# Twin-pad battery lifting magnet for road plates

## Who needs it
Road contractors lay and lift steel road plates with small cranes. A slinger now walks onto each plate to hook chains. We want a battery-powered lifting magnet with two pads that hangs under the crane. The contractor runs it, charges it and pays for its repairs.

## What it must do
- Lift 1,600 kg: one plate 22 mm thick, 1.5 m wide and 6 m long.
- Hold twice that load across a gap of 1.5 mm (EN 13155).
- Grip used, bowed plates: each pad follows a surface up to 10° off the beam's line, in any direction.
- Run on 24 V at 350 W, with no cable from the crane.
- Last a five-hour shift, magnetised half of the time. Recharge overnight from 100 V mains.

## Safe control
- Work by radio.
- A lost signal or a controller reset must not drop the load.
- Release takes two deliberate actions, and is refused while the load hangs.

## What it must fit
- A four-leg chain sling, grade 80, 8 mm chain. Legs are 0.85 to 1.0 m long, and hook bowls up to 26 mm thick.
- At most 1,600 mm long, 520 mm wide and 380 mm high without the sling.
- At most 300 kg with sling, charger and handset, for cranes that lift 2 t.

## Where it works
- Outdoors all year, in rain, mud and frost.

## Repair and cost
- Batteries, controls and pads can be exchanged without cutting or welding.
- 100 units a year.
- Works cost up to €7,500 each, with at most €5,000 of tooling made for this product.

**Design reasoning**

## What the plate and the sling ask

- **Share of each pad:** 800 kg × 9.81 = 7.85 kN, so each must hold 15.7 kN across 1.5 mm.
- **Sling leg:** 1,900 kg hangs on the hook at most. A stiff load may hang on two of four legs. The shortest leg gives 18.64 / (2 × 0.773) = 12.1 kN.
- **Sag:** with pads about 1 m apart, a 6 m plate overhangs 2.5 m each way. Its moment of 8.2 kN m turns it by 8.2 × 0.497 / 274 = 0.015 rad at each pad. Across a 456 mm pad that is 7 mm, far over the permitted gap.

## Layout

| Choice | Option | Result |
|---|---|---|
| Pad mount | Rigid | 7 mm gap on a new plate: fails |
| | One cross pin | Follows sag, but not bow across the plate |
| | **Ball joint** | Follows every direction |
| Batteries | On an 80 mm box beam | 136 + 80 + 175 = 391 mm high: too high |
| | **In an open trough** | 335 mm high with its lid |
| Magnet | Electro-permanent | Holds without current, but needs costly magnets and pulse controls |
| | **Electromagnet** | Plain steel and wire, but needs current to hold |
| Winding | Copper | About 18 kg per pad at equal resistance, and dearer |
| | **Aluminium** | 8.9 kg per pad |

The pads stand 994 mm apart. The lugs stand at 998 mm, almost over them, so the lifting load hardly bends the beam between. The trough there carries batteries, controls and the sling's inward push.

## The plate limits the magnet

A 22 mm plate saturates round the centre pole. At 1.8 T it takes π × 0.182 × 0.022 × 1.8 = 22.6 mWb. Pull is Φ²/(2μ₀A):

- centre face, 260 cm²: 7.8 kN
- outer face, 241 cm²: 8.4 kN

That makes 16 kN per pad. A wider centre pole gains nothing at its own face, since flux grows with its diameter and area with its square.

The two gaps take about 2,200 ampere-turns. The coil has 650 turns and 3.3 ohms, so 24 V gives 7.3 A, 175 W and about 4,700 ampere-turns. The surplus is meant for the steel, a hot coil and a low battery; how hot the coil gets has still to be worked out. The 30 mm back plate runs at 1.3 T beside the centre pole. A stainless closing ring shuts the coil space without short-circuiting the flux.

## A ball sunk in the pad

The ball's centre lies level with the back plate's top, so the joint takes little height. A rim radius of 223 mm needs 39 mm of gap for 10°; the 46 mm gap gives 12°. The pad then meets the beam, before the socket ring meets the stud's neck.

The hardened 68 mm ball hangs in a bronze ring with 745 mm² of projected area: 7.85 kN of plate, about 0.8 kN of pad and about 2.7 kN from a squeezed foam ring above give 15 MPa. Torn off a clean plate, a pad may pull about 26 kN (estimate, to be tested), which makes 40 MPa. The foam ring centres the pad and keeps dirt out.

An M33 bolt clamps the stud under a 10 mm doubler. Tightened to 800 N m it gives about 150 kN, or 238 MPa on the stud's 629 mm² end face. The full preload of class 10.9, about 500 kN, would crush the doubler. Two flats in a welded collar stop the stud from turning, and a keeper locks the bolt.

The terminal post carries the coil leads up through the floor. It also limits the pad's turn to 7.9° against steel fingers, so its cable cannot wind up.

## Lugs that follow the shortest leg

Seen from the side, the legs lean 37° at 0.85 m and 31° at 1.0 m. The lugs lean 37°, in line with the leg that pulls hardest. Counting only 11 mm of steel each side of the 36 mm eye, less its bevels, 12.1 kN gives 38 MPa.

## Materials and processes at 100 a year

| Pieces | Material | Process and what it asks |
|---|---|---|
| Floor, walls, bulkheads, doublers, cheeks, braces, ledges | S355, 6 and 10 mm | Laser, weld; threads tapped after welding |
| Lugs | S355, 15 mm | Laser, eye milled and bevelled |
| Stud collars, turn stops | S355, 15 mm | Laser, weld |
| Seats, keepers | S355, 6 mm | Laser; flat outlines |
| Back plates | S235, 30 mm | Flame cut, milled |
| Outer poles | S235, 20 mm | Strip rolled, seam-welded, milled, ground |
| Centre poles, terminal posts | S235 | Turned |
| Closing rings, lid | Stainless 304 | Laser; lid folded twice |
| Coil formers | Aluminium | Laser-cut cheeks, sawn sleeve |
| Ball studs | 42CrMo4 | Turned, hardened, ground |
| Socket rings | Phosphor bronze | Turned, drilled |
| Post caps | Brass | Turned |
| Tray, straps, decks | S235 | Laser; tray and straps folded |
| Boots | EPDM | Moulded in the one product mould |
| Cushions, gasket | Foam | Cut |
| Control board | FR4 | Placed and soldered |

Cutting and welding keep the tooling money for the boot, which must fold all round a moving post.

## Current, hold and release

A shift uses 14.6 A × 0.5 × 5 h = 36.5 Ah, or 61% of two 12 V, 60 Ah batteries in series. They feed a 25 A fuse, a key isolator and the hold contactor. That contactor latches magnetically, so a lost signal or a reset leaves it closed; a plain one would open.

Release needs two handset keys and a slack reading from a strain sensor on the right bulkhead. A second contactor then sends a small reverse current to free the plate.

Each coil has a 2 × 2.5 mm² cable, with a slack loop at its post and a screw-locked plug. Cables run inside the walls and rise through open deck notches. There are no hoses.

Boost charging needs about 8 cm² of air in and out. Floor slots give 11.7 cm² and also drain. Each end under the lid gives 230 × 4 mm = 9.2 cm².

Bought parts include the batteries, contactors, radio, sensor, connectors, 10 A charger and sling.

## Assembly and service

1. Weld and tap the trough, then paint it.
2. Weld each pad's steel, fit the coil, close and pot the shell, then grind both pole faces in one setting.
3. Fit ball studs and socket rings. Lower the trough over both pads and tighten and lock the bolts.
4. Fit boots, pad plugs, cables, decks and batteries, then the fuse, and the lid last.

For a pad change, the lid and the deck above its plug come off first.

## Check against the brief

| Target | Verdict |
|---|---|
| 1,600 kg | Missed: a plate picked well off its centre line could slide from the pads. Once the roll is resisted, to be proved by load test, including doubler and welds |
| Twice the load at 1.5 mm | 16 kN against 15.7 kN by working, for a plate picked at its middle; to be tested hot, on a low battery |
| 10° any way | The joint gives 12° at the tightest; to be tested once the roll is resisted |
| 24 V, 350 W | Met at the rating: 2 × 175 W. A full battery in frost drives about 18 A, still under the 25 A fuse |
| Five-hour shift | 61% of rated charge, but 45 Ah or 75% at the 18 A of a frosty day, when a battery also gives less. Its charge at that load has to be worked out from the maker's curves, and a larger battery fitted if it falls short; to be tested in frost |
| Overnight charge | 36.5 Ah at 10 A is about 4 h plus the final stage; to be tested |
| Radio, hold and release | Radio and release provided, and the hold for a lost signal and a reset, all to be tested; hold missed for a lost supply, which drops the load |
| Sling | Met: 36 mm eye for a 26 mm hook, and 12.1 kN on a leg that may bear 2 t, or 19.6 kN |
| 1,600 × 520 × 380 mm | Met as drawn: 1,450 × 468 × 335 mm; the two additions must stay inside the limits too |
| 300 kg | About 290 kg by working before the two additions named under the weak spots, close to the limit: about 10 kg is left for both and for any larger battery; to be weighed with them |
| Weather | Sealed switches and contactors, drained box; the control board still needs a lacquer, which is not in the model yet; to be tested |
| Exchange without cutting | Pads bolt on, decks and batteries lift out; to be tried |
| €7,500 and €5,000 tooling | Not costed; served by aluminium coils, welded plate and one mould. Prices for the pieces and the mould must be added up before release |

**Weak spots**
- The magnet needs current. A blown fuse or an opened isolator drops the load. Before any magnet is sold, a standby supply that neither can cut must be added, to hold the plate and sound the buzzer until it is down. How much charge it needs, where it fits, how it is charged and what shuts it off once the plate is down have to be worked out.
- Both balls lie on one line, so a plate picked off its centre line rolls. At 20 mm off, free balls would let it roll about 11° (20 / 101 mm). We expect friction and the foam rings to leave about 5°, to be worked out and tested; the driver must set it down and pick again if it rolls. Further off, a plate could slide from the pads, so before any magnet is sold the beam must be made to hold the pads against roll while they carry, and to leave them free to follow 10° until they grip. What locks and frees them, and the moment that the lock must bear, have to be worked out. The model still lacks both this hold against roll and the standby supply.
- The 1.0 m leg pulls 6° out of the lug's plane: 1.2 kN sideways, which bends the lug's 121 × 15 mm root with 21 MPa.
- The pad bolt needs an 800 N m wrench.
- The beam's lamp shows at one end only, so the handset repeats it.

design.py (build123d, millimetres) builds the pieces and their assembly, and ends with product, the parts list, where each made piece names the folder of its shop programs. Its other words: bodies: what moves as one, the first standing still; joins: how the copies of a body hold; joints: a tree, each at 0 in the pose drawn; after: joints that move first; holds_by: the pair that keeps a setting, or hand, or load; stops: copies that meet at the end of a range; springs: their two ends; cables: drawn only; order: each copy with the way it comes from, and how far; show: about six seconds of the product at work; beside: lies by the product; hosted: borne by the machine named in part_of; slings: cloth or cord fast to two bodies; part_of: the larger machine; carries: the load of its use; yearly: how many are made in a year; spec: the ratings, loads, sizes and flows of such a product; turn: leaves its place by turning; drives: what moves each axis; tools: tool points with their payload. Part 1 of 3:

FILE: design.py
"""Twin-pad battery lifting magnet for steel road plates: 24 V, 350 W, working load 1600 kg."""

import math

from build123d import *


UP = (Align.CENTER, Align.CENTER, Align.MIN)
DOWN = (Align.CENTER, Align.CENTER, Align.MAX)
SIDES = (-1, 1)
CORNERS = [(sx, sy) for sx in SIDES for sy in SIDES]

# Metric screws: pitch and clearance hole
PITCH = {3: 0.5, 4: 0.7, 5: 0.8, 6: 1, 8: 1.25, 10: 1.5}
CLEAR = {3: 3.2, 4: 4.5, 5: 5.5, 6: 6.6, 8: 9, 10: 11}

# Magnet pads: on 22 mm plate, hot and on 21 V, each pulls 26 kN across a gap of 0.3, and 16 kN, twice its load, across the 1.5 of EN 13155
PAD_X = 497
PAD_D, PAD_H = 456, 90
BACK_D, BACK_T, BACK_EDGE = 446, 30, 4
FILL_HOLES, FILL_M, FILL_DRILL, FILL_TAP, PLUG_L = [(-186, 0), (98, 0)], 8, 6.8, 14, 12  # fill and vent for the compound
RING_H = PAD_H - BACK_T
RING_BEVEL = (PAD_D - BACK_D) / 2  # the sloping step that carries the weld round the pad
RING_WALL = 20  # outer pole face 241 cm2
RING_BORE = PAD_D - 2 * RING_WALL
POLE_FACE_D, POLE_D, POLE_SPIGOT_D, POLE_RIM = 182, 188, 118, 6  # centre pole face 260 cm2
CLOSE_T, CLOSE_BACK = 5, 2  # the closing ring lies behind the pole faces
CLOSE_TOP = CLOSE_BACK + CLOSE_T
CLOSE_SEAT_D, CLOSE_PLAY = 421, 1  # it lies on a shoulder of each pole; the outer one is milled true to the centre pole once the shell is welded
WELD_PLAY = 0.4
LEAD_IN = 1
DRILL_POINT = 0.3  # length of a drill's point in diameters

# Coil: 650 turns of 2.6 mm aluminium wire, 3.3 ohm, 7.3 A, 4780 ampere-turns
# Its aluminium former is lined with mica paper, and shields it from the heat of the closing ring's welds
FORMER_T, FORMER_D, FORMER_BORE = 2, 406, 194
LEAD_SLOT_W, LEAD_SLOT_FROM = 28, 104
COIL_ID, COIL_OD, COIL_H = 200, 402, 46
COIL_Z = RING_H - FORMER_T - COIL_H
FORMER_Z = (COIL_Z - FORMER_T, COIL_Z + COIL_H)
LEAD_WAY_DEPTH, LEAD_WAY_TO = 3, 205  # a groove under the back plate, over the cheek's slot: the tails run in it in glass sleeving
WIRE_D, TAIL_Y, TAIL_BEND, TAIL_RAMP = 2.6, 12, 8, 16
TAIL_ROOTS = (106, 199)  # where the winding's start and finish leave its face
TAIL_Z = RING_H + (LEAD_WAY_DEPTH - FORMER_T) / 2
SPLICE_D, SPLICE_L, SPLICE_GRIP = 6, 18, 8  # each tail is crimped to a flexible copper lead, and the splice is potted
SPLICE_Z, SPLICE_COVER = TAIL_Z + TAIL_BEND, 2
POTTING_TOP = SPLICE_Z + SPLICE_L + SPLICE_COVER

# Ball joint in the top of the centre pole
BALL_D, BALL_FLAT, BALL_PLAY = 68, 26, 0.2
CUP_R = (BALL_D + BALL_PLAY) / 2
WELL_D, WELL_DEPTH = 36, 33
NECK_D, NECK_AF, NECK_PLAY = 48, 43, 1
COLLAR_D, COLLAR_H = 70, 15  # it stands 9 under the floor, so the stud's flats are 6 deep in it before the cushion is touched
KEY_AF, KEY_R = 12.8, 1  # half-inch square drive, ISO 1174: a bar put down the bolt hole turns the stud until its flats enter; grease goes in the same way
MOUTH = 18  # the socket ring clears the neck up to this tilt, so the pad always meets the beam first
TILT_IN, TILT_OUT, LEAN, TURN = 12, 16.7, 16.3, 7.9  # until the rim meets the floor, the pad the floor's tip or a lug's heel, and the post a turn stop
SOCKET_D, SOCKET_H, SOCKET_PLAY = 107, 21, 0.5  # the ring centres itself on the ball
SOCKET_PCD, SOCKET_SCREWS, SOCKET_M, SOCKET_SCREW_L = 88, 8, 8, 25
SOCKET_SINK_D, SOCKET_SINK, SOCKET_TAP, SOCKET_DRILL = 14.5, 9, 16, 21
CUSHION_D, CUSHION_BORE, CUSHION_H = 104, 72, 34  # microcellular polyurethane, squeezed a quarter: centres the pad, holds the set-down beam upright and keeps dirt from the ball

# Terminal post: it leads the coil's wires up to their socket, and is the peg that keeps a pad from turning
POST_R, POST_D, POST_H = 130, 56, 90
POST_SPIGOT_D, POST_SPIGOT_L, POST_BORE = 44, 10, 34
CAP_T, CAP_L, CAP_PLAY = 10, 8, 0.4
CAP_GROOVE_D, CAP_GROOVE_FROM, CAP_GROOVE_W = 52, 2, 6
CAP_PCD, CAP_SCREWS, CAP_M, CAP_SCREW_L, CAP_TAP, CAP_DRILL = 45, 4, 3, 16, 8, 11
O_RING_CORD, O_RING_SEAT_D, O_RING_SEAT = 2, 39, 1.6
PORT_M, PORT_PITCH, PORT_L, PORT_AF, PORT_HEAD = 20, 1.5, 10, 24, 5  # the socket's thread, and the vent's
COUPLING_M, COUPLING_FROM, COUPLING_TO = 12, 7, 15  # M12 power connector, L-coded, IEC 61076-2-111
PAD_PINS, PAD_PIN_D, PAD_PIN_L = [(0, -4), (0, 4)], 2.6, 24
ELBOW_H, ELBOW_L, ELBOW_SEAL = 28, 46, 28
POST_X = PAD_X - POST_R
POST_HOLE = 130

# Turn stops: two fingers under the floor take the post's knocks, steel on steel, 14 before it would reach the boot's bead
STOP_X, STOP_T, STOP_TIP, STOP_FOOT, STOP_END = 368, 15, 46, 75, 105
STOP_DEPTH, STOP_RELIEF, STOP_TOE = 12, 3, 3

# Boot between the floor and the cap: its fold is 110 long, and spans 96 at most
BOOT_WALL, BOOT_BORE, BOOT_LIP, BOOT_LIP_T, BOOT_GRIP = 1.6, 120, 4, 2.5, 0.8
BOOT_NECK_D, BOOT_NECK_BORE = 62, 50  # stretched by 4 per cent, behind the 2 mm shoulders of the groove in the cap
BOOT_CREST, BOOT_TROUGH, BOOT_BEND = [(58, 40), (50, 40)], [(47, 13), (39, 13)], 3

# Beam
BEAM_L, BEAM_W, BEAM_H, PLATE = 1300, 254, 193, 6
BEAM_Z = PAD_H + 46
FLOOR_TOP, BEAM_TOP = BEAM_Z + PLATE, BEAM_Z + BEAM_H
INNER_W = BEAM_W - 2 * PLATE
TIP_H, KNEE_X, KNEE_H, TOP_X = 36, 547, 77, 471
BULKHEAD_X, BULKHEAD_H = 454, BEAM_H - PLATE  # to its outer face
DOUBLER_L, DOUBLER_T = 116, 10
DOUBLER_TOP = FLOOR_TOP + DOUBLER_T
RIB_T = 10
CHEEK_H, CHEEK_FLAT, CHEEK_TOE = 53, 44, 12
LUG_T, LUG_LEAN, LUG_X, LUG_Z = 15, 37, 499, 211
LUG_REACH, LUG_NOSE_R, LUG_HOLE, LUG_BEVEL = 78, 29, 36, 2
LUG_ROOT, LUG_HEEL = 92, 20
BRACE_L, BRACE_H, BRACE_LAND, BRACE_UP = 58, 52, 3, 23  # its toe and weld end short of the eye, so the hook bears in the eye alone

# Pad bolt (DIN 961 M33 x 2) with its seat and keeper. It is oiled and tightened to 800 N m, not to its class's full torque, which the doubler and the stud's end would not bear
BOLT_M, BOLT_PITCH, BOLT_L, BOLT_AF, BOLT_HEAD, BOLT_HOLE = 33, 2, 55, 50, 21, 35
SHIM_D, SHIM_T = 45, 0.3  # DIN 988, picked in steps of 0.05 so that the tight bolt lines up with the keeper
STUD_TAP, STUD_DRILL = 51, 58
STUD_H, STUD_FLAT_R = FLOOR_TOP - PAD_H, 1
STUD_FLAT_L = COLLAR_H + STUD_FLAT_R
SEAT_L, SEAT_W, SEAT_HOLE = 150, 78, 61
KEEPER_L, KEEPER_W, KEEPER_PLAY = 136, 68, 0.8
KEEPER_Y, KEEPER_M, KEEPER_SCREW_L = 47, 8, 20

# Lid
LID_L, LID_T, LID_R, LID_PLAY, LID_FLANGE, LID_CORNER = 940, 2, 2, 0.4, 26, 8
LID_W = BEAM_W + 2 * (LID_PLAY + LID_T)
LID_SCREW_PITCH, LID_SCREWS, LID_SCREW_DOWN, LID_M, LID_HOLE = 280, 4, 14, 6, 7
LID_SCREW_X = [(k - (LID_SCREWS - 1) / 2) * LID_SCREW_PITCH for k in range(LID_SCREWS)]
GASKET_T, GASKET_SQUEEZE, GASKET_W, GASKET_BAND = 6, 2, 250, 10
LID_TOP = BEAM_TOP + GASKET_T - GASKET_SQUEEZE + LID_T

# Air for the batteries; a boost charge asks 8 cm2 in and out (EN 62485-2). It enters by 11.7 cm2 of slots in the floor, which also drain,
# and leaves under the lid by 9.2 cm2 over each bulkhead, beyond which the gasket's ends hang as drip lips
AIR_SLOT, AIR_SLOT_X, AIR_SLOT_Y = (50, 6), 70, 104
GASKET_L, GASKET_LIP = 934, 8

# Batteries: the tray locates them within 2 each way, and the straps hold them down
BATTERY_L, BATTERY_W, BATTERY_H, BATTERY_X = 260, 168, 175, 131
BATTERY_STEP, BATTERY_NOOK, BATTERY_POST_H, BATTERY_POST_IN = 22, 50, 4, 30
BATTERY_POSTS = [(s * (BATTERY_L / 2 - BATTERY_POST_IN), BATTERY_NOOK / 2 - BATTERY_W / 2) for s in SIDES]
HANDLE_Y, HANDLE_L, HANDLE_W, HANDLE_BAR = -20, 140, 52, 10
SHEET_T, SHEET_R = 2, 2
TRAY_L, TRAY_W, TRAY_H, TRAY_RELIEF = 527, 173, 30, 6
MAT_T = 3
BATTERY_Z = FLOOR_TOP + SHEET_T + MAT_T
STRAP_PAD, STRAP_PAD_SQUEEZE = (28, 160, 6), 2
STRAP_W, STRAP_T, STRAP_R, STRAP_SPAN, STRAP_L = 30, 4, 4, 181, 236
LEDGE_W, LEDGE_L, LEDGE_TOP, LEDGE_Y, LEDGE_M = 30, 29, 238, 105, 6
STRAP_H = BATTERY_Z + BATTERY_H + STRAP_PAD[2] - STRAP_PAD_SQUEEZE + STRAP_T - LEDGE_TOP

# Decks on rubber mounts; places on a deck are measured from its middle
DECK_X, DECK_L, DECK_W, DECK_T, DECK_CORNER, MOUNT_X = 359, 170, 234, 4, 6, 71
MOUNT_D, MOUNT_H, MOUNT_PLATE, MOUNT_STUD = 20, 20, 2, 18
DECK_TOP = LEDGE_TOP + MOUNT_H + DECK_T
MOUNTS = [(sx * MOUNT_X, sy * LEDGE_Y) for sx, sy in CORNERS]
LEDGE_X = [s * x for s in SIDES for x in (BATTERY_X, DECK_X - MOUNT_X, DECK_X + MOUNT_X)]
NOTCH_Y, NOTCH_W, NOTCH_R, RISER_H = 86, 30, 5, 26  # the cables rise by the walls in open notches, so a deck lifts out past them
SUPPLY_RISERS = [(21, -1), (-21, 1)]  # place and side: power, signals
CONTROL_RISERS = [(-41, -1), (37, 1), (-39, 1), (-1, 1)]  # power, signals, left coil, right coil
DECK_M, EAR_T = 4, 3
CONTACTORS, CONTACTOR_BOX, CONTACTOR_EARS = [(-47, -46), (5, -46)], (36, 52, 34), 66
CONTACTOR_POLE, CONTACTOR_POST_H = (9, 18), 4
RESISTORS, RESISTOR_BOX, RESISTOR_HOLES, RESISTOR_LUG = [(40, -46), (70, -46)], (14, 27, 15), [(-9.9, -9.15), (9.9, 9.15)], 23
INLET_AT, INLET_BOX, INLET_EARS = (19, -99), (50, 22, 14), 62
INLET_PLUG_X, INLET_PLUG, INLET_POSTS = -11, (24, 16, 18), (9, 19)
FUSE_AT, FUSE_BOX, FUSE_EARS, FUSE_POSTS = (30, -62), (66, 24, 18), 80, 50
RECEIVER_AT, RECEIVER_BOX, RECEIVER_EARS = (40, 25), (60, 76, 24), 90
RECEIVER_PLUG, RECEIVER_COAX, RECEIVER_PLUG_H = (10, 24), (-18, -10), 8

# Control board and its keyed plugs
BOARD_AT, BOARD_L, BOARD_W, BOARD_T, BOARD_CORNER = (0, 42), 150, 80, 1.6, 2
BOARD_M, STANDOFF_H = 3, 8
BOARD_HOLES = [(x, sy * 34) for x in (-69, 12, 69) for sy in SIDES]
POWER_PLUGS, POWER_PLUG = [(-29, -28), (-48, 24), (-10, 24)], (24, 12, 42)  # from the contactors, to the left coil, to the right coil
POWER_PITCH, POWER_ROW, POWER_HOLE = 10, 4.4, 2.8  # Mini-Fit Sr: two pins a pole, and two board locks
POWER_LOCKS, POWER_LOCK_HOLE = [(s * 10.73, 1.85) for s in SIDES], 3
LOOM_PLUG_AT, LOOM_PLUG = (41, -30), (31.7, 8.5, 16.5)
SIGNAL_PLUG_AT, SIGNAL_PLUG = (35, 30), (24.9, 5.8, 9.8)
SENSOR_PLUG_AT, SENSOR_PLUG = (56, 30), (9.9, 5.8, 9.8)
LOOM_PINS, SIGNAL_PINS, SENSOR_PINS = (8, 3.96, 1.7), (9, 2.5, 0.95), (3, 2.5, 0.95)  # JST VH and JST XH: ways, pitch, hole
DUMP_RESISTOR_AT, DUMP_RESISTOR_PINS = (-43, -12), (2, 45.72, 1.2)
DUMP_DIODE_AT, DUMP_DIODE_PINS = (-57, -23), (2, 12.7, 1.6)

# Load sensor, screwed inside the right bulkhead, level with the lugs, which squeeze and bow it there as long as the sling pulls; its screws end flush and are painted over
SENSOR_Z, SENSOR_L, SENSOR_BOX, SENSOR_FOOT = 200, 64, (32, 16, 10), 4
SENSOR_M, SENSOR_SCREW_L, SENSOR_HOLES = 5, 10, [(s * 24, 0) for s in SIDES]
SENSOR_RISER = (46, 93)  # its leads rise through the control deck's notch, beside the signal cable

# Fittings in the bulkheads: y, thread, length behind the face
VENT_Z = 232
PANEL_Z = 302
ISOLATOR, CHARGE_SOCKET, LAMP, AERIAL = (-52, 22, 40), (-8, 22, 30), (36, 22, 34), (76, 12, 16)
PANEL_PLAY, SEAL_T, SEAL_SQUEEZE, SEAL_BAND = 0.3, 1.5, 0.3, 3
SEALED = SEAL_T - SEAL_SQUEEZE

# Harness along the walls: side and height of the power, coil and signal cables
CABLE_D, CLIP_T, CLIP_REACH, CLIP_X = 10, 1.2, 14, 200
CLIP_FOOT = 2 * CLIP_T + 0.4
RUNS = [(-1, 186), (1, 204), (1, 170)]
RISER_CLIP_Z = 250  # the right coil's cable is clipped where it rises
POWER_D, THIN_D, SIGNAL_D = 3.4, 2.6, 1.6  # 2.5 and 1.25 mm2 behind the 25 A fuse, 0.35 mm2 behind the board's
CLIP_Y = INNER_W / 2 - RIB_T  # each clip is screwed to a ledge that is welded flat on the wall
RUN_Y = CLIP_Y - CLIP_T - CABLE_D / 2

# Charger, which stands behind the beam
CHARGER_AT, CHARGER_L, CHARGER_W, CHARGER_H = (283, 484), 256, 205, 165
CHARGER_FOOT, CHARGER_SKIN, CHARGER_VISOR = 8, 1.2, 18
CHARGER_COVER_AT, CHARGER_COVER = (82, 62), (74, 30)
HOOD_SCREWS = [(s * 82, 45) for s in SIDES]  # on each side
CHARGER_PLUG_AT, MAINS_PLUG_AT, MAINS_PLUG_WAY = (332, 580, CHARGER_H + 14), (384, 508, CHARGER_H + 9), (0.45, 0.9, 0)

# Sling and handset, which lie behind the beam
LINK_D, LINK_PITCH, LINK_W, LINKS = 8, 24, 29, 37
SLING_AT, LEG_PITCH, HOOK_LEAN, HOOK_SAG = (104, 215), 32, 35, 6
LEGS = [(5, 18, 27, 21), (15, 20, 26, 21), (18, 20, 26, 21), (18, 19, 27, 31)]  # skew, and the links at which each leg starts to turn, ends its turn and starts to climb
HANDSET_AT, HANDSET_BOX = (270, 335), (56, 120, 22)


def polar(diameter, count, start=0):
    """Points spread evenly round a circle."""
    return [tuple(Vector(diameter / 2, 0).rotate(Axis.Z, start + k * 360 / count))[:2] for k in range(count)]


def shifted(points, by):
    return [(x + by[0], y + by[1]) for x, y in points]


SOCKET_HOLES = polar(SOCKET_PCD, SOCKET_SCREWS)
KEEPER_HOLES = [(0, s * KEEPER_Y) for s in SIDES]
WALL_TAPS = [(x, LID_TOP - LID_SCREW_DOWN - BEAM_Z) for x in LID_SCREW_X]
LEDGE_TAP = (0, INNER_W / 2 - LEDGE_Y)
STANDOFFS = shifted(BOARD_HOLES, BOARD_AT)
CONTROL_SCREWS = [(x, y + s * CONTACTOR_EARS / 2) for x, y in CONTACTORS for s in SIDES] + shifted([(s * INLET_EARS / 2, 0) for s in SIDES], INLET_AT)
RESISTOR_SCREWS = [p for at in RESISTORS for p in shifted(RESISTOR_HOLES, at)]
SUPPLY_SCREWS = [(FUSE_AT[0] + s * FUSE_EARS / 2, FUSE_AT[1]) for s in SIDES] + [(RECEIVER_AT[0], RECEIVER_AT[1] + s * RECEIVER_EARS / 2) for s in SIDES]
CAP_HOLES = polar(CAP_PCD, CAP_SCREWS, 45)
TAILS = [(-POST_R, s * TAIL_Y) for s in SIDES]
SENSOR_TAPS = shifted(SENSOR_HOLES, (0, SENSOR_Z - FLOOR_TOP))


# ---------------------------------------------------------------- beam


def make_floor():
    with BuildPart() as floor:
        with BuildSketch():
            Rectangle(BEAM_L, INNER_W)
        extrude(amount=PLATE)
        with BuildSketch():
            with GridLocations(2 * AIR_SLOT_X, 2 * AIR_SLOT_Y, 2, 2):
                SlotOverall(*AIR_SLOT)
        extrude(amount=PLATE, mode=Mode.SUBTRACT)
        with Locations(*[(s * PAD_X, 0) for s in SIDES]):
            Hole((COLLAR_D + WELD_PLAY) / 2)
        with Locations(*[(s * POST_X, 0) for s in SIDES]):
            Hole(POST_HOLE / 2)
        with Locations(*[p for s in SIDES for p in shifted(KEEPER_HOLES, (s * PAD_X, 0))]):
            Hole(CLEAR[10] / 2)  # room for the tap of the keeper screws
    return floor.part


def make_stud_collar():
    with BuildPart() as collar:
        Cylinder(COLLAR_D / 2, COLLAR_H, align=UP)
        with BuildSketch():  # two flats clock the ball stud
            Circle((NECK_D + NECK_PLAY) / 2)
            Rectangle(COLLAR_D, NECK_AF + NECK_PLAY, mode=Mode.INTERSECT)
        extrude(amount=COLLAR_H, mode=Mode.SUBTRACT)
    return collar.part


def make_turn_stop():
    """x runs across the beam from its middle, y down from the floor; the finger bridges the boot's lip."""
    with BuildPart() as stop:
        with BuildSketch():
            Polygon((STOP_TIP, STOP_RELIEF), (STOP_FOOT, STOP_RELIEF), (STOP_FOOT, 0), (STOP_END, 0), (STOP_END, STOP_TOE), (STOP_FOOT, STOP_DEPTH), (STOP_TIP, STOP_DEPTH), align=None)
        extrude(amount=STOP_T / 2, both=True)
    return stop.part


def make_wall():
    half = [(BEAM_L / 2, 0), (BEAM_L / 2, TIP_H), (KNEE_X, KNEE_H), (TOP_X, BEAM_H)]
    with BuildPart() as wall:
        with BuildSketch():
            Polygon(*half, *[(-x, y) for x, y in reversed(half)], align=None)
        extrude(amount=PLATE)
        with Locations(*WALL_TAPS):
            Hole(LID_M / 2)
    return wall.part


def bulkhead(holes):
    with BuildPart() as plate:
        with BuildSketch():
            Rectangle(INNER_W, BULKHEAD_H, align=(Align.CENTER, Align.MIN))
        extrude(amount=PLATE)
        for diameter, at in holes:
            with Locations(at):
                Hole(diameter / 2)
    return plate.part


def make_left_bulkhead():
    return bulkhead([(thread + PANEL_PLAY, (y, PANEL_Z - FLOOR_TOP)) for y, thread, _ in (ISOLATOR, CHARGE_SOCKET, LAMP, AERIAL)])


def make_right_bulkhead():
    return bulkhead([(PORT_M + PANEL_PLAY, (0, VENT_Z - FLOOR_TOP)), *[(SENSOR_M, at) for at in SENSOR_TAPS]])


def make_doubler():
    with BuildPart() as doubler:
        with BuildSketch():
            with Locations((BULKHEAD_X - PAD_X, 0)):
                Rectangle(DOUBLER_L, INNER_W, align=(Align.MIN, Align.CENTER))
            Circle(BOLT_HOLE / 2, mode=Mode.SUBTRACT)
        extrude(amount=DOUBLER_T)
        with Locations(*KEEPER_HOLES):
            Hole(KEEPER_M / 2)
    return doubler.part


def make_cheek():
    with BuildPart() as cheek:
        with BuildSketch():
            Polygon((0, 0), (DOUBLER_L, 0), (DOUBLER_L, CHEEK_TOE), (CHEEK_FLAT, CHEEK_H), (0, CHEEK_H), align=None)
        extrude(amount=RIB_T / 2, both=True)
    return cheek.part


def make_lug():
    """x points away from the wall, y up the slope toward the top link of the sling."""
    eye, heel = Vector(LUG_REACH, 0), Vector(LUG_HEEL, -LUG_ROOT)
    way = eye - heel
    touch = math.degrees(math.atan2(way.Y, way.X) - math.asin(LUG_NOSE_R / way.length)) - 90
    nose = eye + Vector(LUG_NOSE_R, 0).rotate(Axis.Z, touch)
    with BuildPart() as lug:
        with BuildSketch():
            with BuildLine():
                Polyline((LUG_REACH, LUG_NOSE_R), (0, LUG_NOSE_R), (0, -LUG_ROOT), heel, nose)
                ThreePointArc(nose, (LUG_REACH + LUG_NOSE_R, 0), (LUG_REACH, LUG_NOSE_R))
            make_face()
        extrude(amount=LUG_T / 2, both=True)
        with Locations(eye):
            Hole(LUG_HOLE / 2)
        chamfer(lug.edges().filter_by(GeomType.CIRCLE).filter_by(lambda e: e.is_closed), LUG_BEVEL)
    return lug.part


def make_brace():
    with BuildPart() as brace:
        with BuildSketch():
            Polygon((0, 0), (BRACE_L, 0), (BRACE_L, BRACE_LAND), (BRACE_LAND, BRACE_H), (0, BRACE_H), align=None)
        extrude(amount=RIB_T / 2, both=True)
    return brace.part


def make_ledge():
    with BuildPart() as ledge:
        with BuildSketch():
            Rectangle(LEDGE_W, LEDGE_L, align=(Align.CENTER, Align.MIN))
        extrude(amount=RIB_T)
        with Locations(LEDGE_TAP):
            Hole(LEDGE_M / 2)
    return ledge.part


def make_seat():
    with BuildPart() as seat:
        with BuildSketch():
            SlotOverall(SEAT_L, SEAT_W, rotation=90)
            Circle(SEAT_HOLE / 2, mode=Mode.SUBTRACT)
            with Locations(*KEEPER_HOLES):
                Circle(CLEAR[KEEPER_M] / 2, mode=Mode.SUBTRACT)
        extrude(amount=PLATE)
    return seat.part


def make_keeper():
    with BuildPart() as keeper:
        with BuildSketch():
            SlotOverall(KEEPER_L, KEEPER_W, rotation=90)
            RegularPolygon((BOLT_AF + KEEPER_PLAY) / 2, 6, major_radius=False, rotation=90, mode=Mode.SUBTRACT)
            with Locations(*KEEPER_HOLES):
                Circle(CLEAR[KEEPER_M] / 2, mode=Mode.SUBTRACT)
        extrude(amount=PLATE)
    return keeper.part


def channel(width, height, thickness, radius):
    """The section of a folded U, its back on the x axis."""
    with BuildSketch() as section:
        RectangleRounded(width, 2 * height, radius + thickness, align=(Align.CENTER, Align.MIN))
        with Locations((0, thickness)):
            RectangleRounded(width - 2 * thickness, 2 * height, radius, align=(Align.CENTER, Align.MIN), mode=Mode.SUBTRACT)
        Rectangle(width, height, align=(Align.CENTER, Align.MIN), mode=Mode.INTERSECT)
    return section.sketch


def make_lid():
    """Its top face lies at z = 0."""
    with BuildPart() as lid:
        with BuildSketch(Plane.YZ):
            add(channel(LID_W, LID_FLANGE, LID_T, LID_R), rotation=180)
        extrude(amount=LID_L / 2, both=True)
        fillet(lid.edges().filter_by(Axis.Y).group_by(Axis.Z)[0], LID_CORNER)
        with BuildSketch(Plane.XZ):
            with Locations(*[(x, -LID_SCREW_DOWN) for x in LID_SCREW_X]):
                Circle(LID_HOLE / 2)
        extrude(amount=LID_W, both=True, mode=Mode.SUBTRACT)
    return lid.part


def make_lid_gasket():
    with BuildPart() as gasket:
        with BuildSketch():
            RectangleRounded(GASKET_L, GASKET_W, 1)
            RectangleRounded(GASKET_L - 2 * GASKET_LIP, GASKET_W - 2 * GASKET_BAND, 3, mode=Mode.SUBTRACT)
        extrude(amount=GASKET_T)
    return gasket.part


def make_battery_tray():
    with BuildPart() as tray:
        for plane, width, length in ((Plane.YZ, TRAY_W, TRAY_L), (Plane.XZ, TRAY_L, TRAY_W)):
            with BuildSketch(plane):
                add(channel(width, TRAY_H, SHEET_T, SHEET_R))
            extrude(amount=length / 2 - TRAY_RELIEF, both=True)
    return tray.part


def make_battery_mat():
    with BuildPart() as mat:
        with BuildSketch():
            RectangleRounded(TRAY_L - 2 * (SHEET_T + SHEET_R), TRAY_W - 2 * (SHEET_T + SHEET_R), 3)
        extrude(amount=MAT_T)
    return mat.part


def make_battery_strap():
    leg, foot, top = (STRAP_SPAN - STRAP_T) / 2, STRAP_T / 2, STRAP_H - STRAP_T / 2
    with BuildPart() as strap:
        with BuildLine(Plane.YZ) as middle:
            FilletPolyline((-STRAP_L / 2, foot), (-leg, foot), (-leg, top), (leg, top), (leg, foot), (STRAP_L / 2, foot), radius=STRAP_R + STRAP_T / 2)
        with BuildSketch(Plane.XZ.offset(STRAP_L / 2)):
            Rectangle(STRAP_W, STRAP_T, align=(Align.CENTER, Align.MIN))
        sweep(path=middle.line)
        with Locations(*[(0, s * LEDGE_Y) for s in SIDES]):
            Hole(CLEAR[LEDGE_M] / 2)
    return strap.part


def make_strap_pad():
    with BuildPart() as pad:
        with BuildSketch():
            RectangleRounded(*STRAP_PAD[:2], 3)
        extrude(amount=STRAP_PAD[2])
    return pad.part


def deck(risers, holes):
    with BuildPart() as plate:
        with BuildSketch():
            RectangleRounded(DECK_L, DECK_W, DECK_CORNER)
            for side in SIDES:
                places = [x for x, s in risers if s == side]
                with Locations(((min(places) + max(places)) / 2, side * DECK_W / 2)):
                    RectangleRounded(max(places) - min(places) + NOTCH_W, DECK_W - 2 * NOTCH_Y, NOTCH_R, mode=Mode.SUBTRACT)
        extrude(amount=DECK_T)
        for diameter, places in [(CLEAR[LEDGE_M], MOUNTS), *holes]:
            with Locations(*places):
                Hole(diameter / 2)
    return plate.part


def make_control_deck():
    return deck(CONTROL_RISERS, [(DECK_M, CONTROL_SCREWS), (BOARD_M, STANDOFFS + RESISTOR_SCREWS)])


def make_supply_deck():
    return deck(SUPPLY_RISERS, [(DECK_M, SUPPLY_SCREWS)])


def make_control_board():
    rows = ((LOOM_PLUG_AT, LOOM_PINS), (SIGNAL_PLUG_AT, SIGNAL_PINS), (SENSOR_PLUG_AT, SENSOR_PINS), (DUMP_RESISTOR_AT, DUMP_RESISTOR_PINS), (DUMP_DIODE_AT, DUMP_DIODE_PINS))
    with BuildPart() as board:
        with BuildSketch():
            RectangleRounded(BOARD_L, BOARD_W, BOARD_CORNER)
            with Locations(*BOARD_HOLES):
                Circle(CLEAR[BOARD_M] / 2, mode=Mode.SUBTRACT)
            with Locations(*POWER_PLUGS):
                with GridLocations(POWER_PITCH, POWER_ROW, 2, 2):
                    Circle(POWER_HOLE / 2, mode=Mode.SUBTRACT)
                with Locations(*POWER_LOCKS):
                    Circle(POWER_LOCK_HOLE / 2, mode=Mode.SUBTRACT)
            for at, (ways, pitch, hole) in rows:
                with Locations(at):
                    with GridLocations(pitch, 0, ways, 1):
                        Circle(hole / 2, mode=Mode.SUBTRACT)
        extrude(amount=BOARD_T)
    return board.part


def flat_ring(outside, bore, thickness):
    with BuildPart() as ring:
        with BuildSketch():
            Circle(outside / 2)
            Circle(bore / 2, mode=Mode.SUBTRACT)
        extrude(amount=thickness)
    return ring.part


BOOT_NECK_Z = PAD_H + POST_H + CAP_GROOVE_FROM - FLOOR_TOP


def boot_fold():
    """The middle line of the boot's wall, from its bead to its neck."""
    with BuildLine() as fold:
        FilletPolyline((BOOT_BORE / 2 + BOOT_WALL, 0), *BOOT_CREST, *BOOT_TROUGH, (BOOT_NECK_D / 2 - BOOT_WALL, BOOT_NECK_Z + BOOT_WALL), radius=BOOT_BEND)
    return fold.line


def make_boot():
    """The top of the floor is z = 0."""
    bore, groove, lip = BOOT_BORE / 2, POST_HOLE / 2 + BOOT_GRIP, POST_HOLE / 2 + BOOT_LIP
    with BuildPart() as boot:
        with BuildSketch(Plane.XZ):
            trace(boot_fold(), BOOT_WALL)
            Polygon((bore, BOOT_LIP_T), (bore, -PLATE - BOOT_LIP_T), (groove, -PLATE - BOOT_LIP_T), (lip, -PLATE - 1), (lip, -PLATE), (groove, -PLATE), (groove, 0), (lip, 0), (lip, BOOT_LIP_T), align=None)
            with Locations((BOOT_NECK_BORE / 2, BOOT_NECK_Z)):
                Rectangle((BOOT_NECK_D - BOOT_NECK_BORE) / 2, CAP_GROOVE_W, align=Align.MIN)
        revolve(axis=Axis.Z)
    return boot.part


# ---------------------------------------------------------------- pads


def turned(*profile):
    """A solid of revolution about z from its half section of (radius, z)."""
    with BuildPart() as body:
        with BuildSketch(Plane.XZ):
            Polygon(*profile, align=None)
        revolve(axis=Axis.Z)
    return body.part


def lead_way():
    """The groove for the coil's tails; the underside of the back plate is z = 0."""
    with BuildPart() as way:
        with BuildSketch():
            with Locations((-(LEAD_SLOT_FROM + LEAD_WAY_TO) / 2, 0)):
                SlotOverall(LEAD_WAY_TO - LEAD_SLOT_FROM, LEAD_SLOT_W)
        extrude(amount=LEAD_WAY_DEPTH)
    return way.part


def make_back_plate():
    with BuildPart() as plate:
        Cylinder(BACK_D / 2, BACK_T, align=UP)
        fillet(plate.edges().group_by(Axis.Z)[-1], BACK_EDGE)
        Hole((POLE_SPIGOT_D + WELD_PLAY) / 2)
        with Locations((-POST_R, 0)):
            Hole((POST_SPIGOT_D + WELD_PLAY) / 2)
        with Locations(*[(x, y, BACK_T) for x, y in FILL_HOLES]):
            Hole(FILL_DRILL / 2)
            Hole(FILL_M / 2, FILL_TAP)
        add(lead_way(), mode=Mode.SUBTRACT)
    return plate.part


def make_outer_pole():
    with BuildPart() as ring:
        Cylinder(PAD_D / 2, RING_H, align=UP)
        chamfer(ring.edges().group_by(Axis.Z)[-1], RING_BEVEL)
        Hole(RING_BORE / 2)
        Cylinder(CLOSE_SEAT_D / 2, CLOSE_TOP, align=UP, mode=Mode.SUBTRACT)
    return ring.part


def make_centre_pole():
    top, recess = PAD_H + POLE_RIM, (SOCKET_D + SOCKET_PLAY) / 2
    with BuildPart() as pole:
        add(turned((0, 0), (POLE_FACE_D / 2, 0), (POLE_FACE_D / 2, CLOSE_TOP), (POLE_D / 2, CLOSE_TOP), (POLE_D / 2, RING_H), (POLE_SPIGOT_D / 2, RING_H),
                   (POLE_SPIGOT_D / 2, top - LEAD_IN), (POLE_SPIGOT_D / 2 - LEAD_IN, top), (recess + LEAD_IN, top), (recess, top - LEAD_IN), (recess, PAD_H), (0, PAD_H)))
        with Locations((0, 0, PAD_H)):
            Sphere(CUP_R, mode=Mode.SUBTRACT)
        with Locations((0, 0, PAD_H - WELL_DEPTH)):  # the cup ends in a flat well for grease
            Cylinder(WELL_D / 2, CUP_R - WELL_DEPTH, align=DOWN)
            Cylinder(WELL_D / 2, WELL_DEPTH, align=UP, mode=Mode.SUBTRACT)
        with Locations(*[(x, y, PAD_H) for x, y in SOCKET_HOLES]):
            Cylinder(SOCKET_M / 2, SOCKET_TAP, align=DOWN, mode=Mode.SUBTRACT)
            Cylinder((SOCKET_M - PITCH[SOCKET_M]) / 2, SOCKET_DRILL, align=DOWN, mode=Mode.SUBTRACT)
    return pole.part


def make_closing_ring():
    return flat_ring(CLOSE_SEAT_D - CLOSE_PLAY, POLE_FACE_D + CLOSE_PLAY, CLOSE_T)


def make_coil_cheek():
    with BuildPart() as cheek:
        add(flat_ring(FORMER_D, FORMER_BORE, FORMER_T))
        with BuildSketch():  # ways for the coil's tails, the poured compound and the air
            with PolarLocations((LEAD_SLOT_FROM + FORMER_D) / 2, 2):
                SlotOverall(FORMER_D - LEAD_SLOT_FROM, LEAD_SLOT_W)
        extrude(amount=FORMER_T, mode=Mode.SUBTRACT)
    return cheek.part


def make_coil_sleeve():
    return flat_ring(COIL_ID, FORMER_BORE, COIL_H)


def make_winding():
    with BuildPart() as winding:
        add(flat_ring(COIL_OD, COIL_ID, COIL_H))
        for radius, at in zip(TAIL_ROOTS, TAILS):  # each tail climbs into the lead way, runs along it and bends up into its splice
            root, turn = Vector(-radius, 0, TAIL_Z - COIL_Z), Vector(*at, TAIL_Z - COIL_Z)
            with BuildLine() as tail:
                FilletPolyline(level(root, COIL_H - WIRE_D), root + (turn - root).normalized() * TAIL_RAMP, turn, level(turn, SPLICE_Z + SPLICE_GRIP - COIL_Z), radius=TAIL_BEND)
            with BuildSketch(Plane.XY.offset(SPLICE_Z + SPLICE_GRIP - COIL_Z)):
                with Locations(at):
                    Circle(WIRE_D / 2)
            sweep(path=tail.line)
    return winding.part


def make_splice_sleeve():
    with BuildPart() as sleeve:
        Cylinder(SPLICE_D / 2, SPLICE_L, align=UP)
        Cylinder(WIRE_D / 2, SPLICE_GRIP, align=UP, mode=Mode.SUBTRACT)
        with Locations((0, 0, SPLICE_L)):
            Hole(POWER_D / 2, SPLICE_GRIP)
    return sleeve.part


def make_potting():
    """It fills the shell round the coil, and rises over the splices into the foot of the post."""
    with BuildPart() as potting:
        with Locations((0, 0, CLOSE_TOP)):
            add(flat_ring(RING_BORE, POLE_D, RING_H - CLOSE_TOP))
        with Locations((-POST_R, 0, RING_H)):
            Cylinder((POST_SPIGOT_D + WELD_PLAY) / 2, BACK_T - POST_SPIGOT_L, align=UP)
            Cylinder(POST_BORE / 2, POTTING_TOP - RING_H, align=UP)
        with Locations((0, 0, RING_H)):
            add(lead_way())
        with Locations(*[(0, 0, z) for z in FORMER_Z]):
            add(make_coil_cheek(), mode=Mode.SUBTRACT)
        with Locations((0, 0, COIL_Z)):
            add([make_coil_sleeve(), make_winding()], mode=Mode.SUBTRACT)
        with Locations(*[(x, y, SPLICE_Z) for x, y in TAILS]):
            Cylinder(SPLICE_D / 2, SPLICE_L, align=UP, mode=Mode.SUBTRACT)
            Cylinder(POWER_D / 2, BACK_T, align=UP, mode=Mode.SUBTRACT)
    return potting.part


def make_ball_stud():
    """The centre of the ball is the origin."""
    flat, root = NECK_AF / 2, STUD_H - STUD_FLAT_L
    with BuildPart() as stud:
        Sphere(BALL_D / 2)
        with Locations((0, 0, -BALL_FLAT)):
            Cylinder(BALL_D / 2, BALL_D, align=DOWN, mode=Mode.SUBTRACT)
        Cylinder(NECK_D / 2, STUD_H, align=UP)
        chamfer(stud.edges().group_by(Axis.Z)[-1], LEAD_IN)
        with Locations((0, 0, STUD_H)):
            Cylinder(BOLT_M / 2, STUD_TAP, align=DOWN, mode=Mode.SUBTRACT)
            Cylinder((BOLT_M - BOLT_PITCH) / 2, STUD_DRILL, align=DOWN, mode=Mode.SUBTRACT)
        with BuildSketch(Plane.YZ) as flats:
            Polygon((flat - LEAD_IN, STUD_H), (flat, STUD_H - LEAD_IN), (flat, root), (NECK_D, root), (NECK_D, STUD_H), align=None)
            fillet(flats.vertices().group_by(Axis.Y)[0].sort_by(Axis.X)[0], STUD_FLAT_R)
            mirror(about=Plane.YZ)
        extrude(amount=NECK_D, both=True, mode=Mode.SUBTRACT)
        with BuildSketch():
            RectangleRounded(KEY_AF, KEY_AF, KEY_R)
        extrude(amount=-BALL_FLAT, mode=Mode.SUBTRACT)
    return stud.part


def socket_mouth(z):
    """Radius of the cone in the socket ring that clears the stud's neck."""
    return (NECK_D / 2 + z * math.sin(math.radians(MOUTH))) / math.cos(math.radians(MOUTH))


def make_socket_ring():
    with BuildPart() as ring:
        Cylinder(SOCKET_D / 2, SOCKET_H, align=UP)
        chamfer(ring.edges().filter_by(GeomType.CIRCLE), LEAD_IN)
        Sphere(CUP_R, mode=Mode.SUBTRACT)
        Cone(socket_mouth(0), socket_mouth(SOCKET_H), SOCKET_H, align=UP, mode=Mode.SUBTRACT)
        with Locations(*[(x, y, SOCKET_H) for x, y in SOCKET_HOLES]):
            CounterBoreHole(CLEAR[SOCKET_M] / 2, SOCKET_SINK_D / 2, SOCKET_SINK)
    return ring.part


def make_cushion():
    return flat_ring(CUSHION_D, CUSHION_BORE, CUSHION_H)


def make_terminal_post():
    """Its shoulder, on the back plate, lies at z = 0."""
    core = CAP_M - PITCH[CAP_M]
    with BuildPart() as post:
        Cylinder(POST_SPIGOT_D / 2, POST_SPIGOT_L, align=DOWN)
        chamfer(post.edges().group_by(Axis.Z)[0], LEAD_IN)
        Cylinder(POST_D / 2, POST_H, align=UP)
        Hole(POST_BORE / 2)
        with Locations((0, 0, POST_H)):
            Cylinder(O_RING_SEAT_D / 2, O_RING_SEAT, align=DOWN, mode=Mode.SUBTRACT)
            with Locations(*CAP_HOLES):
                Cylinder(CAP_M / 2, CAP_TAP, align=DOWN, mode=Mode.SUBTRACT)
                Cylinder(core / 2, CAP_DRILL, align=DOWN, mode=Mode.SUBTRACT)
                with Locations((0, 0, -CAP_DRILL)):
                    Cone(0, core / 2, DRILL_POINT * core, align=DOWN, mode=Mode.SUBTRACT)
    return post.part


def make_post_cap():
    """It goes on without turning, so the leads that are soldered to its socket do not twist."""
    with BuildPart() as cap:
        Cylinder(POST_D / 2, CAP_T, align=UP)
        chamfer(cap.edges().group_by(Axis.Z)[-1], LEAD_IN)
        Cylinder((POST_BORE - CAP_PLAY) / 2, CAP_L, align=DOWN)
        chamfer(cap.edges().group_by(Axis.Z)[0], LEAD_IN)
        with Locations((0, 0, CAP_GROOVE_FROM)):  # for the neck of the boot
            add(flat_ring(2 * POST_D, CAP_GROOVE_D, CAP_GROOVE_W), mode=Mode.SUBTRACT)
        Hole(PORT_M / 2)
        with Locations(*CAP_HOLES):
            Hole(CLEAR[CAP_M] / 2)
    return cap.part


# ---------------------------------------------------------------- standard parts


def shank(d, length):
    tip = 0.12 * min(d, 12)
    return turned((0, -length), (d / 2 - tip, -length), (d / 2, tip - length), (d / 2, 0), (0, 0))


def hexagon(flats, height):
    with BuildPart() as head:
        with BuildSketch():
            RegularPolygon(flats / 2, 6, major_radius=False)
        extrude(amount=height)
        Cone(0.475 * flats + 1.732 * height, 0.475 * flats, height, align=UP, mode=Mode.INTERSECT)
    return head.part


def flanged_hexagon(flats, height, flange, edge):
    with BuildPart() as head:
        add(hexagon(flats, height))
        add(turned((0, 0), (flange / 2, 0), (flange / 2, edge), (0.48 * flats, edge + 0.22 * (flange - flats)), (0, edge + 0.22 * (flange - flats))))
    return head.part


def bored(body, d):
    with BuildPart() as nut:
        add(body)
        Hole(d / 2)
    return nut.part


def flange_bolt(d, length):
    """DIN 6921."""
    with BuildPart() as bolt:
        add(flanged_hexagon(*{6: (10, 6.6, 14.2, 1.1), 8: (13, 8.1, 18, 1.2)}[d]))
        add(shank(d, length))
    return bolt.part


def pan_head(d):
    across, high = {3: (5.6, 2.4), 4: (8, 3.1)}[d]
    with BuildPart() as head:
        Cylinder(across / 2, high, align=UP)
        fillet(head.edges().group_by(Axis.Z)[-1], 0.55 * high)
        with Locations((0, 0, high)):
            for turn in (0, 90):
                Box(0.5 * across, 0.12 * across, 0.55 * high, rotation=(0, 0, turn), align=DOWN, mode=Mode.SUBTRACT)
    return head.part


def pan_screw(d, length):
    """ISO 7045."""
    with BuildPart() as screw:
        add(pan_head(d))
        add(shank(d, length))
    return screw.part


def socket_screw(d, length):
    """ISO 4762."""
    head, key = {3: (5.5, 2.5), 5: (8.5, 4), 8: (13, 6)}[d]
    with BuildPart() as screw:
        Cylinder(head / 2, d, align=UP)
        chamfer(screw.edges().group_by(Axis.Z)[-1], 0.09 * d)
        with BuildSketch(Plane.XY.offset(d)):
            RegularPolygon(key / 2, 6, major_radius=False)
        extrude(amount=-0.55 * d, mode=Mode.SUBTRACT)
        add(shank(d, length))
    return screw.part


def make_fill_plug():
    """ISO 4026 M8."""
    with BuildPart() as screw:
        add(shank(FILL_M, PLUG_L))
        with BuildSketch():
            RegularPolygon(2, 6, major_radius=False)
        extrude(amount=-4, mode=Mode.SUBTRACT)
    return screw.part


def make_pad_bolt():
    with BuildPart() as bolt:
        add(hexagon(BOLT_AF, BOLT_HEAD), rotation=(0, 0, 90))
        add(shank(BOLT_M, BOLT_L))
    return bolt.part


def make_o_ring():
    with BuildPart() as ring:
        Torus((POST_BORE + O_RING_CORD) / 2, O_RING_CORD / 2)
    return ring.part


def make_pad_socket():
    """The top of the cap is z = 0."""
    with BuildPart() as socket:
        add(hexagon(PORT_AF, PORT_HEAD))
        Cylinder(COUPLING_M / 2, COUPLING_TO, align=UP)
        add(shank(PORT_M, PORT_L))
        Cylinder(8, CAP_T + CAP_L, align=DOWN)
        with Locations(*PAD_PINS):
            Cylinder(PAD_PIN_D / 2, PAD_PIN_L, align=DOWN)
    return socket.part


def make_pad_plug():
    """The top of the cap is z = 0, and the cable leaves along +x."""
    with BuildPart() as elbow:
        with Locations((0, 0, COUPLING_FROM)):
            Cylinder(10, ELBOW_H + 10 - COUPLING_FROM, align=UP)
        fillet(elbow.edges().group_by(Axis.Z)[-1], 1)
        with Locations((0, 0, COUPLING_TO + 2)):  # between the coupling nut and the body
            add(flat_ring(22, 17, 1), mode=Mode.SUBTRACT)
        Cylinder(COUPLING_M / 2, COUPLING_TO, align=UP, mode=Mode.SUBTRACT)
        with Locations(Plane((0, 0, ELBOW_H), x_dir=(0, 1, 0), z_dir=(1, 0, 0))):
            add(turned((0, 0), (8.5, 0), (8.5, ELBOW_L - 4), (7, ELBOW_L), (0, ELBOW_L)))
            with Locations((0, 0, ELBOW_SEAL)):
                add(hexagon(19, 9))
                Cylinder(CABLE_D / 2 + 0.1, ELBOW_L, align=UP, mode=Mode.SUBTRACT)
    return elbow.part


def make_rubber_mount():
    with BuildPart() as mount:
        rim, waist = MOUNT_D / 2, MOUNT_D / 2 - 0.6
        add(turned((0, 0), (rim, 0), (rim, MOUNT_PLATE), (waist, MOUNT_PLATE + 1), (waist, MOUNT_H - MOUNT_PLATE - 1), (rim, MOUNT_H - MOUNT_PLATE), (rim, MOUNT_H), (0, MOUNT_H)))
        add(shank(LEDGE_M, MOUNT_STUD))
        with Locations((0, 0, MOUNT_H)):
            add(shank(LEDGE_M, MOUNT_STUD), rotation=(180, 0, 0))
    return mount.part


def make_standoff():
    with BuildPart() as standoff:
        add(hexagon(5.5, STANDOFF_H))
        add(shank(BOARD_M, 6))
        with Locations((0, 0, STANDOFF_H)):
            Hole(BOARD_M / 2, 6)
    return standoff.part


def make_cable_clip():
    """The cable runs along y, the screw stands at +x."""
    loop = CABLE_D / 2 + CLIP_T
    with BuildPart() as clip:
        with BuildSketch(Plane.XZ):
            Rectangle(CLIP_REACH + 7, CLIP_FOOT, align=(Align.MIN, Align.MIN))
            with Locations((0, loop)):
                Circle(loop)
                Circle(CABLE_D / 2, mode=Mode.SUBTRACT)
        extrude(amount=7, both=True)
        with Locations((CLIP_REACH, 0)):
            Hole(CLEAR[LEDGE_M] / 2)
    return clip.part


LUG_WIRE, EYE_T = (20, 3), 1


def make_cable_lug():
    """Crimp ring terminal M6; the wire leaves along +x."""
    with BuildPart() as lug:
        Cylinder(6, EYE_T, align=UP)
        Box(12, 4, EYE_T, align=(Align.MIN, Align.CENTER, Align.MIN))
        with BuildSketch(Plane.YZ.offset(10)):
            with Locations((0, LUG_WIRE[1])):
                Circle(2.6)
        extrude(amount=LUG_WIRE[0] - 10)
        Hole(3.2)
    return lug.part


# ---------------------------------------------------------------- electric units

BATTERY_POST_TOP = BATTERY_H - BATTERY_STEP + BATTERY_POST_H


def make_battery():
    with BuildPart() as battery:
        with BuildSketch():
            RectangleRounded(BATTERY_L - 3, BATTERY_W - 3, 5)
        extrude(amount=BATTERY_H - BATTERY_STEP - 8)
        with BuildSketch(Plane.XY.offset(BATTERY_H)):
            RectangleRounded(BATTERY_L, BATTERY_W, 6)
        extrude(amount=-BATTERY_STEP - 8)
        fillet(battery.edges().group_by(Axis.Z)[-1], 4)
        with Locations(*[(s * BATTERY_L / 2, -BATTERY_W / 2, BATTERY_H - BATTERY_STEP) for s in SIDES]):
            Box(2 * BATTERY_NOOK, 2 * BATTERY_NOOK, BATTERY_STEP, align=UP, mode=Mode.SUBTRACT)
        with Locations(*[(x, y, BATTERY_H - BATTERY_STEP) for x, y in BATTERY_POSTS]):
            Cylinder(8, BATTERY_POST_H, align=UP)
        with Locations(*[(x, y, BATTERY_POST_TOP) for x, y in BATTERY_POSTS]):
            Hole(3, 12)
        with Locations(*[(s * x, 30, BATTERY_H) for s in SIDES for x in (34, 68, 102)]):  # valve caps of the six cells
            Cylinder(10, 1, align=DOWN, mode=Mode.SUBTRACT)
        with BuildSketch(Plane.XY.offset(BATTERY_H)):  # the carrying handle lies folded in a recess of the lid
            with Locations((0, HANDLE_Y)):
                RectangleRounded(HANDLE_L + 4, HANDLE_W + 12, 4)
        extrude(amount=-HANDLE_BAR - 4, mode=Mode.SUBTRACT)
        with BuildSketch(Plane.XY.offset(BATTERY_H)):
            with Locations((0, HANDLE_Y + 6)):
                Rectangle(HANDLE_L, HANDLE_W)
            with Locations((0, HANDLE_Y + 6 + HANDLE_BAR)):
                Rectangle(HANDLE_L - 2 * HANDLE_BAR, HANDLE_W, mode=Mode.SUBTRACT)
        extrude(amount=-HANDLE_BAR)
    return battery.part


def eared_box(box, ears, turn):
    """A case with a screw ear at each end."""
    with BuildPart() as case:
        with BuildSketch():
            RectangleRounded(box[0], box[1], 3)
        extrude(amount=box[2])
        chamfer(case.edges().group_by(Axis.Z)[-1], 1)
        with BuildSketch():
            SlotCenterToCenter(ears, 11, rotation=turn)
            with PolarLocations(ears / 2, 2, turn):
                Circle(CLEAR[DECK_M] / 2, mode=Mode.SUBTRACT)
        extrude(amount=EAR_T)
    return case.part


def contactor(coil_tabs):
    with BuildPart() as unit:
        add(eared_box(CONTACTOR_BOX, CONTACTOR_EARS, 90))
        with Locations((0, 0, CONTACTOR_BOX[2])):
            with GridLocations(2 * CONTACTOR_POLE[0], 2 * CONTACTOR_POLE[1], 2, 2):
                Cylinder(4, CONTACTOR_POST_H, align=UP)
            with GridLocations(0, 2 * CONTACTOR_POLE[1], 1, 2):  # barriers between the poles
                Box(1.5, 13, CONTACTOR_POST_H, align=UP)
            with GridLocations(2 * CONTACTOR_POLE[0] / (coil_tabs - 1), 0, coil_tabs, 1):
                Box(4.8, 2, CONTACTOR_POST_H, align=UP)
    return unit.part


def make_resistor():
    w, length, h = RESISTOR_BOX
    with BuildPart() as resistor:
        Box(w, length, h, align=UP)
        with Locations((0, 0, h)):
            with GridLocations(3.5, 0, 3, 1):
                Box(1.5, length, 2, align=DOWN, mode=Mode.SUBTRACT)
        with Locations(*RESISTOR_HOLES):
            Box(8, 9, 2, align=UP)
            Hole(CLEAR[BOARD_M] / 2)
        with Locations((0, 0, h / 2)):
            Cylinder(1.5, 2 * RESISTOR_LUG + 4, rotation=(90, 0, 0))
    return resistor.part

def make_supply_plug():
    """A socket on the deck with its plug in it."""
    with BuildPart() as pair:
        add(eared_box(INLET_BOX, INLET_EARS, 0))
        with Locations((INLET_PLUG_X, 0, INLET_BOX[2])):
            Box(*INLET_PLUG, align=UP)
            with Locations((0, INLET_PLUG[1] / 2, 0)):  # latch
                Box(8, 4, INLET_PLUG[2] - 2, align=UP)
        with Locations(*[(x, 0, INLET_BOX[2]) for x in INLET_POSTS]):
            Cylinder(3, CONTACTOR_POST_H, align=UP)
    return pair.part


def make_load_sensor():
    with BuildPart() as sensor:
        with BuildSketch():
            RectangleRounded(SENSOR_L, SENSOR_BOX[1], 3)
        extrude(amount=SENSOR_FOOT)
        Box(*SENSOR_BOX, align=UP)
        with Locations(*SENSOR_HOLES):
            Hole(CLEAR[SENSOR_M] / 2)
    return sensor.part


def make_fuse_holder():
    with BuildPart() as holder:
        add(eared_box(FUSE_BOX, FUSE_EARS, 0))
        with Locations((0, 0, FUSE_BOX[2])):
            Box(20, 7, 12, align=UP)  # the blade fuse
            with GridLocations(FUSE_POSTS, 0, 2, 1):
                Cylinder(4, CONTACTOR_POST_H, align=UP)
    return holder.part


def make_receiver():
    with BuildPart() as receiver:
        add(eared_box(RECEIVER_BOX, RECEIVER_EARS, 90))
        with Locations((*RECEIVER_PLUG, RECEIVER_BOX[2])):
            Box(16, 7, RECEIVER_PLUG_H, align=UP)
        with Locations((*RECEIVER_COAX, RECEIVER_BOX[2])):
            add(hexagon(8, RECEIVER_PLUG_H))
    return receiver.part


def plug(size, pins):
    """A board socket with its plug in it; the cut corners key it."""
    with BuildPart() as pair:
        Box(*size, align=UP)
        chamfer(pair.edges().filter_by(Axis.Z).group_by(Axis.X)[0], 1.2)
        with Locations((0, 0, size[2] / 2)):
            Box(size[0] + 1, size[1] + 1, 0.5, mode=Mode.SUBTRACT)
            Box(size[0] - 2.6, size[1] - 1, 0.5)
        ways, pitch, hole = pins
        with GridLocations(pitch, 0, ways, 1):
            Cylinder(hole / 2 - 0.12, 2 * BOARD_T, align=DOWN)
    return pair.part


def make_power_plug():
    """A board socket with its plug in it, and the latch that locks the two."""
    length, width, height = POWER_PLUG
    with BuildPart() as pair:
        Box(*POWER_PLUG, align=UP)
        chamfer(pair.edges().filter_by(Axis.Z).group_by(Axis.X)[0], 1.2)
        with Locations((0, 0, 0.6 * height)):
            Box(length + 1, width + 1, 0.5, mode=Mode.SUBTRACT)
            Box(length - 2.6, width - 1, 0.5)
            with Locations((0, -width / 2, 0)):
                Box(7, 5, height / 2)
        with GridLocations(POWER_PITCH, POWER_ROW, 2, 2):
            Cylinder(POWER_HOLE / 2 - 0.12, 2 * BOARD_T, align=DOWN)
        with Locations(*POWER_LOCKS):
            Cylinder(POWER_LOCK_HOLE / 2 - 0.3, 2 * BOARD_T, align=DOWN)
    return pair.part


VARISTOR_D, VARISTOR_T, VARISTOR_X, VARISTOR_DROP = 21.5, 5, 6, 14


def make_varistor():
    """Its two wires end in eyes round the pins of the pad's socket."""
    with BuildPart() as varistor:
        with BuildSketch():
            with Locations(*PAD_PINS):
                Circle(PAD_PIN_D / 2 + 1)
                Rectangle(VARISTOR_X, 1, align=(Align.MIN, Align.CENTER))
                Circle(PAD_PIN_D / 2 + 0.05, mode=Mode.SUBTRACT)
        extrude(amount=1)
        with Locations(*shifted(PAD_PINS, (VARISTOR_X, 0))):
            with Locations((0, 0, 1)):
                Box(1, 1, VARISTOR_DROP, align=DOWN)
        with Locations((VARISTOR_X, 0, -VARISTOR_DROP)):
            Cylinder(VARISTOR_D / 2, VARISTOR_T, rotation=(0, 90, 0))
    return varistor.part


def panel_fitting(thread, length, head, high):
    """A round head on a threaded barrel; the underside of the head is z = 0."""
    with BuildPart() as fitting:
        Cylinder(head / 2, high, align=UP)
        fillet(fitting.edges().group_by(Axis.Z)[-1], 0.4 * high)
        add(shank(thread, length))
    return fitting.part


def make_isolator():
    with BuildPart() as isolator:
        add(panel_fitting(*ISOLATOR[1:], 29, 5))
        with Locations((0, 0, 5)):
            Box(2.5, 10, 9, align=DOWN, mode=Mode.SUBTRACT)  # keyway
    return isolator.part


def make_charge_socket():
    with BuildPart() as socket:
        add(panel_fitting(*CHARGE_SOCKET[1:], 30, 4))
        Cylinder(12, 9, align=UP)  # screwed dust cap
        with PolarLocations(12.5, 12):
            with Locations((0, 0, 5)):
                Cylinder(1.2, 4, align=UP, mode=Mode.SUBTRACT)
    return socket.part


def make_lamp():
    with BuildPart() as lamp:
        add(panel_fitting(*LAMP[1:], 29, 8))
        with Locations((0, 0, 8)):
            with PolarLocations(5, 6):  # sound holes
                Cylinder(1, 3, align=DOWN, mode=Mode.SUBTRACT)
    return lamp.part


def sealing_washer(thread):
    return flat_ring(thread + 2 * SEAL_BAND, thread, SEAL_T)


def make_vent():
    with BuildPart() as vent:
        add(panel_fitting(PORT_M, 12, 26, 5))
        with Locations((0, 0, 3)):
            Cylinder(6, 15, align=DOWN, mode=Mode.SUBTRACT)
        with Locations((0, 0, 1.8)):  # side ports under the shield
            for turn in (0, 60, 120):
                Box(27, 4, 1.6, rotation=(0, 0, turn), mode=Mode.SUBTRACT)
    return vent.part


# ---------------------------------------------------------------- accessories


def make_charger_hood():
    """The front, under its visor, faces +y."""
    back, front = -CHARGER_W / 2, CHARGER_W / 2
    with BuildPart() as hood:
        with BuildSketch(Plane.YZ):
            Polygon((back, CHARGER_FOOT), (front - CHARGER_VISOR + 4, CHARGER_FOOT), (front + 4, CHARGER_H), (back, CHARGER_H), align=None)
        extrude(amount=CHARGER_L / 2, both=True)
        fillet(hood.edges().filter_by(Axis.Y).group_by(Axis.Z)[-1], 2.5)
        with Locations((0, back + CHARGER_SKIN, 0)):
            Box(CHARGER_L - 2 * CHARGER_SKIN, 2 * CHARGER_W, CHARGER_H - CHARGER_SKIN, align=(Align.CENTER, Align.MIN, Align.MIN), mode=Mode.SUBTRACT)
        with BuildSketch(Plane.XZ.offset(-back)):
            with Locations((-60, 120), (60, 120)):
                with GridLocations(11, 0, 9, 1):
                    Rectangle(4, 40)
        extrude(amount=-CHARGER_SKIN, mode=Mode.SUBTRACT)
        with BuildSketch(Plane.XZ.offset(-back)):  # seam between the hood and the back panel
            RectangleRounded(CHARGER_L - 12, 2 * CHARGER_H - 12, 2)
            RectangleRounded(CHARGER_L - 14, 2 * CHARGER_H - 14, 1, mode=Mode.SUBTRACT)
        extrude(amount=-CHARGER_SKIN / 2, mode=Mode.SUBTRACT)
        with BuildSketch(Plane.YZ):
            with Locations((-18, 140)):
                with GridLocations(7, 0, 19, 1):
                    Rectangle(2.5, 20)
        extrude(amount=CHARGER_L, both=True, mode=Mode.SUBTRACT)
        with Locations(*[Plane((s * CHARGER_L / 2, y, z), z_dir=(s, 0, 0)) for s in SIDES for y, z in HOOD_SCREWS]):
            add(pan_head(4))
    return hood.part


CHARGER_FRONT = CHARGER_W / 2 - CHARGER_VISOR
CHARGER_OUTLETS = [(98, 36), (-98, 36)]  # charging lead, mains lead
CHARGER_METER = (72, 120)
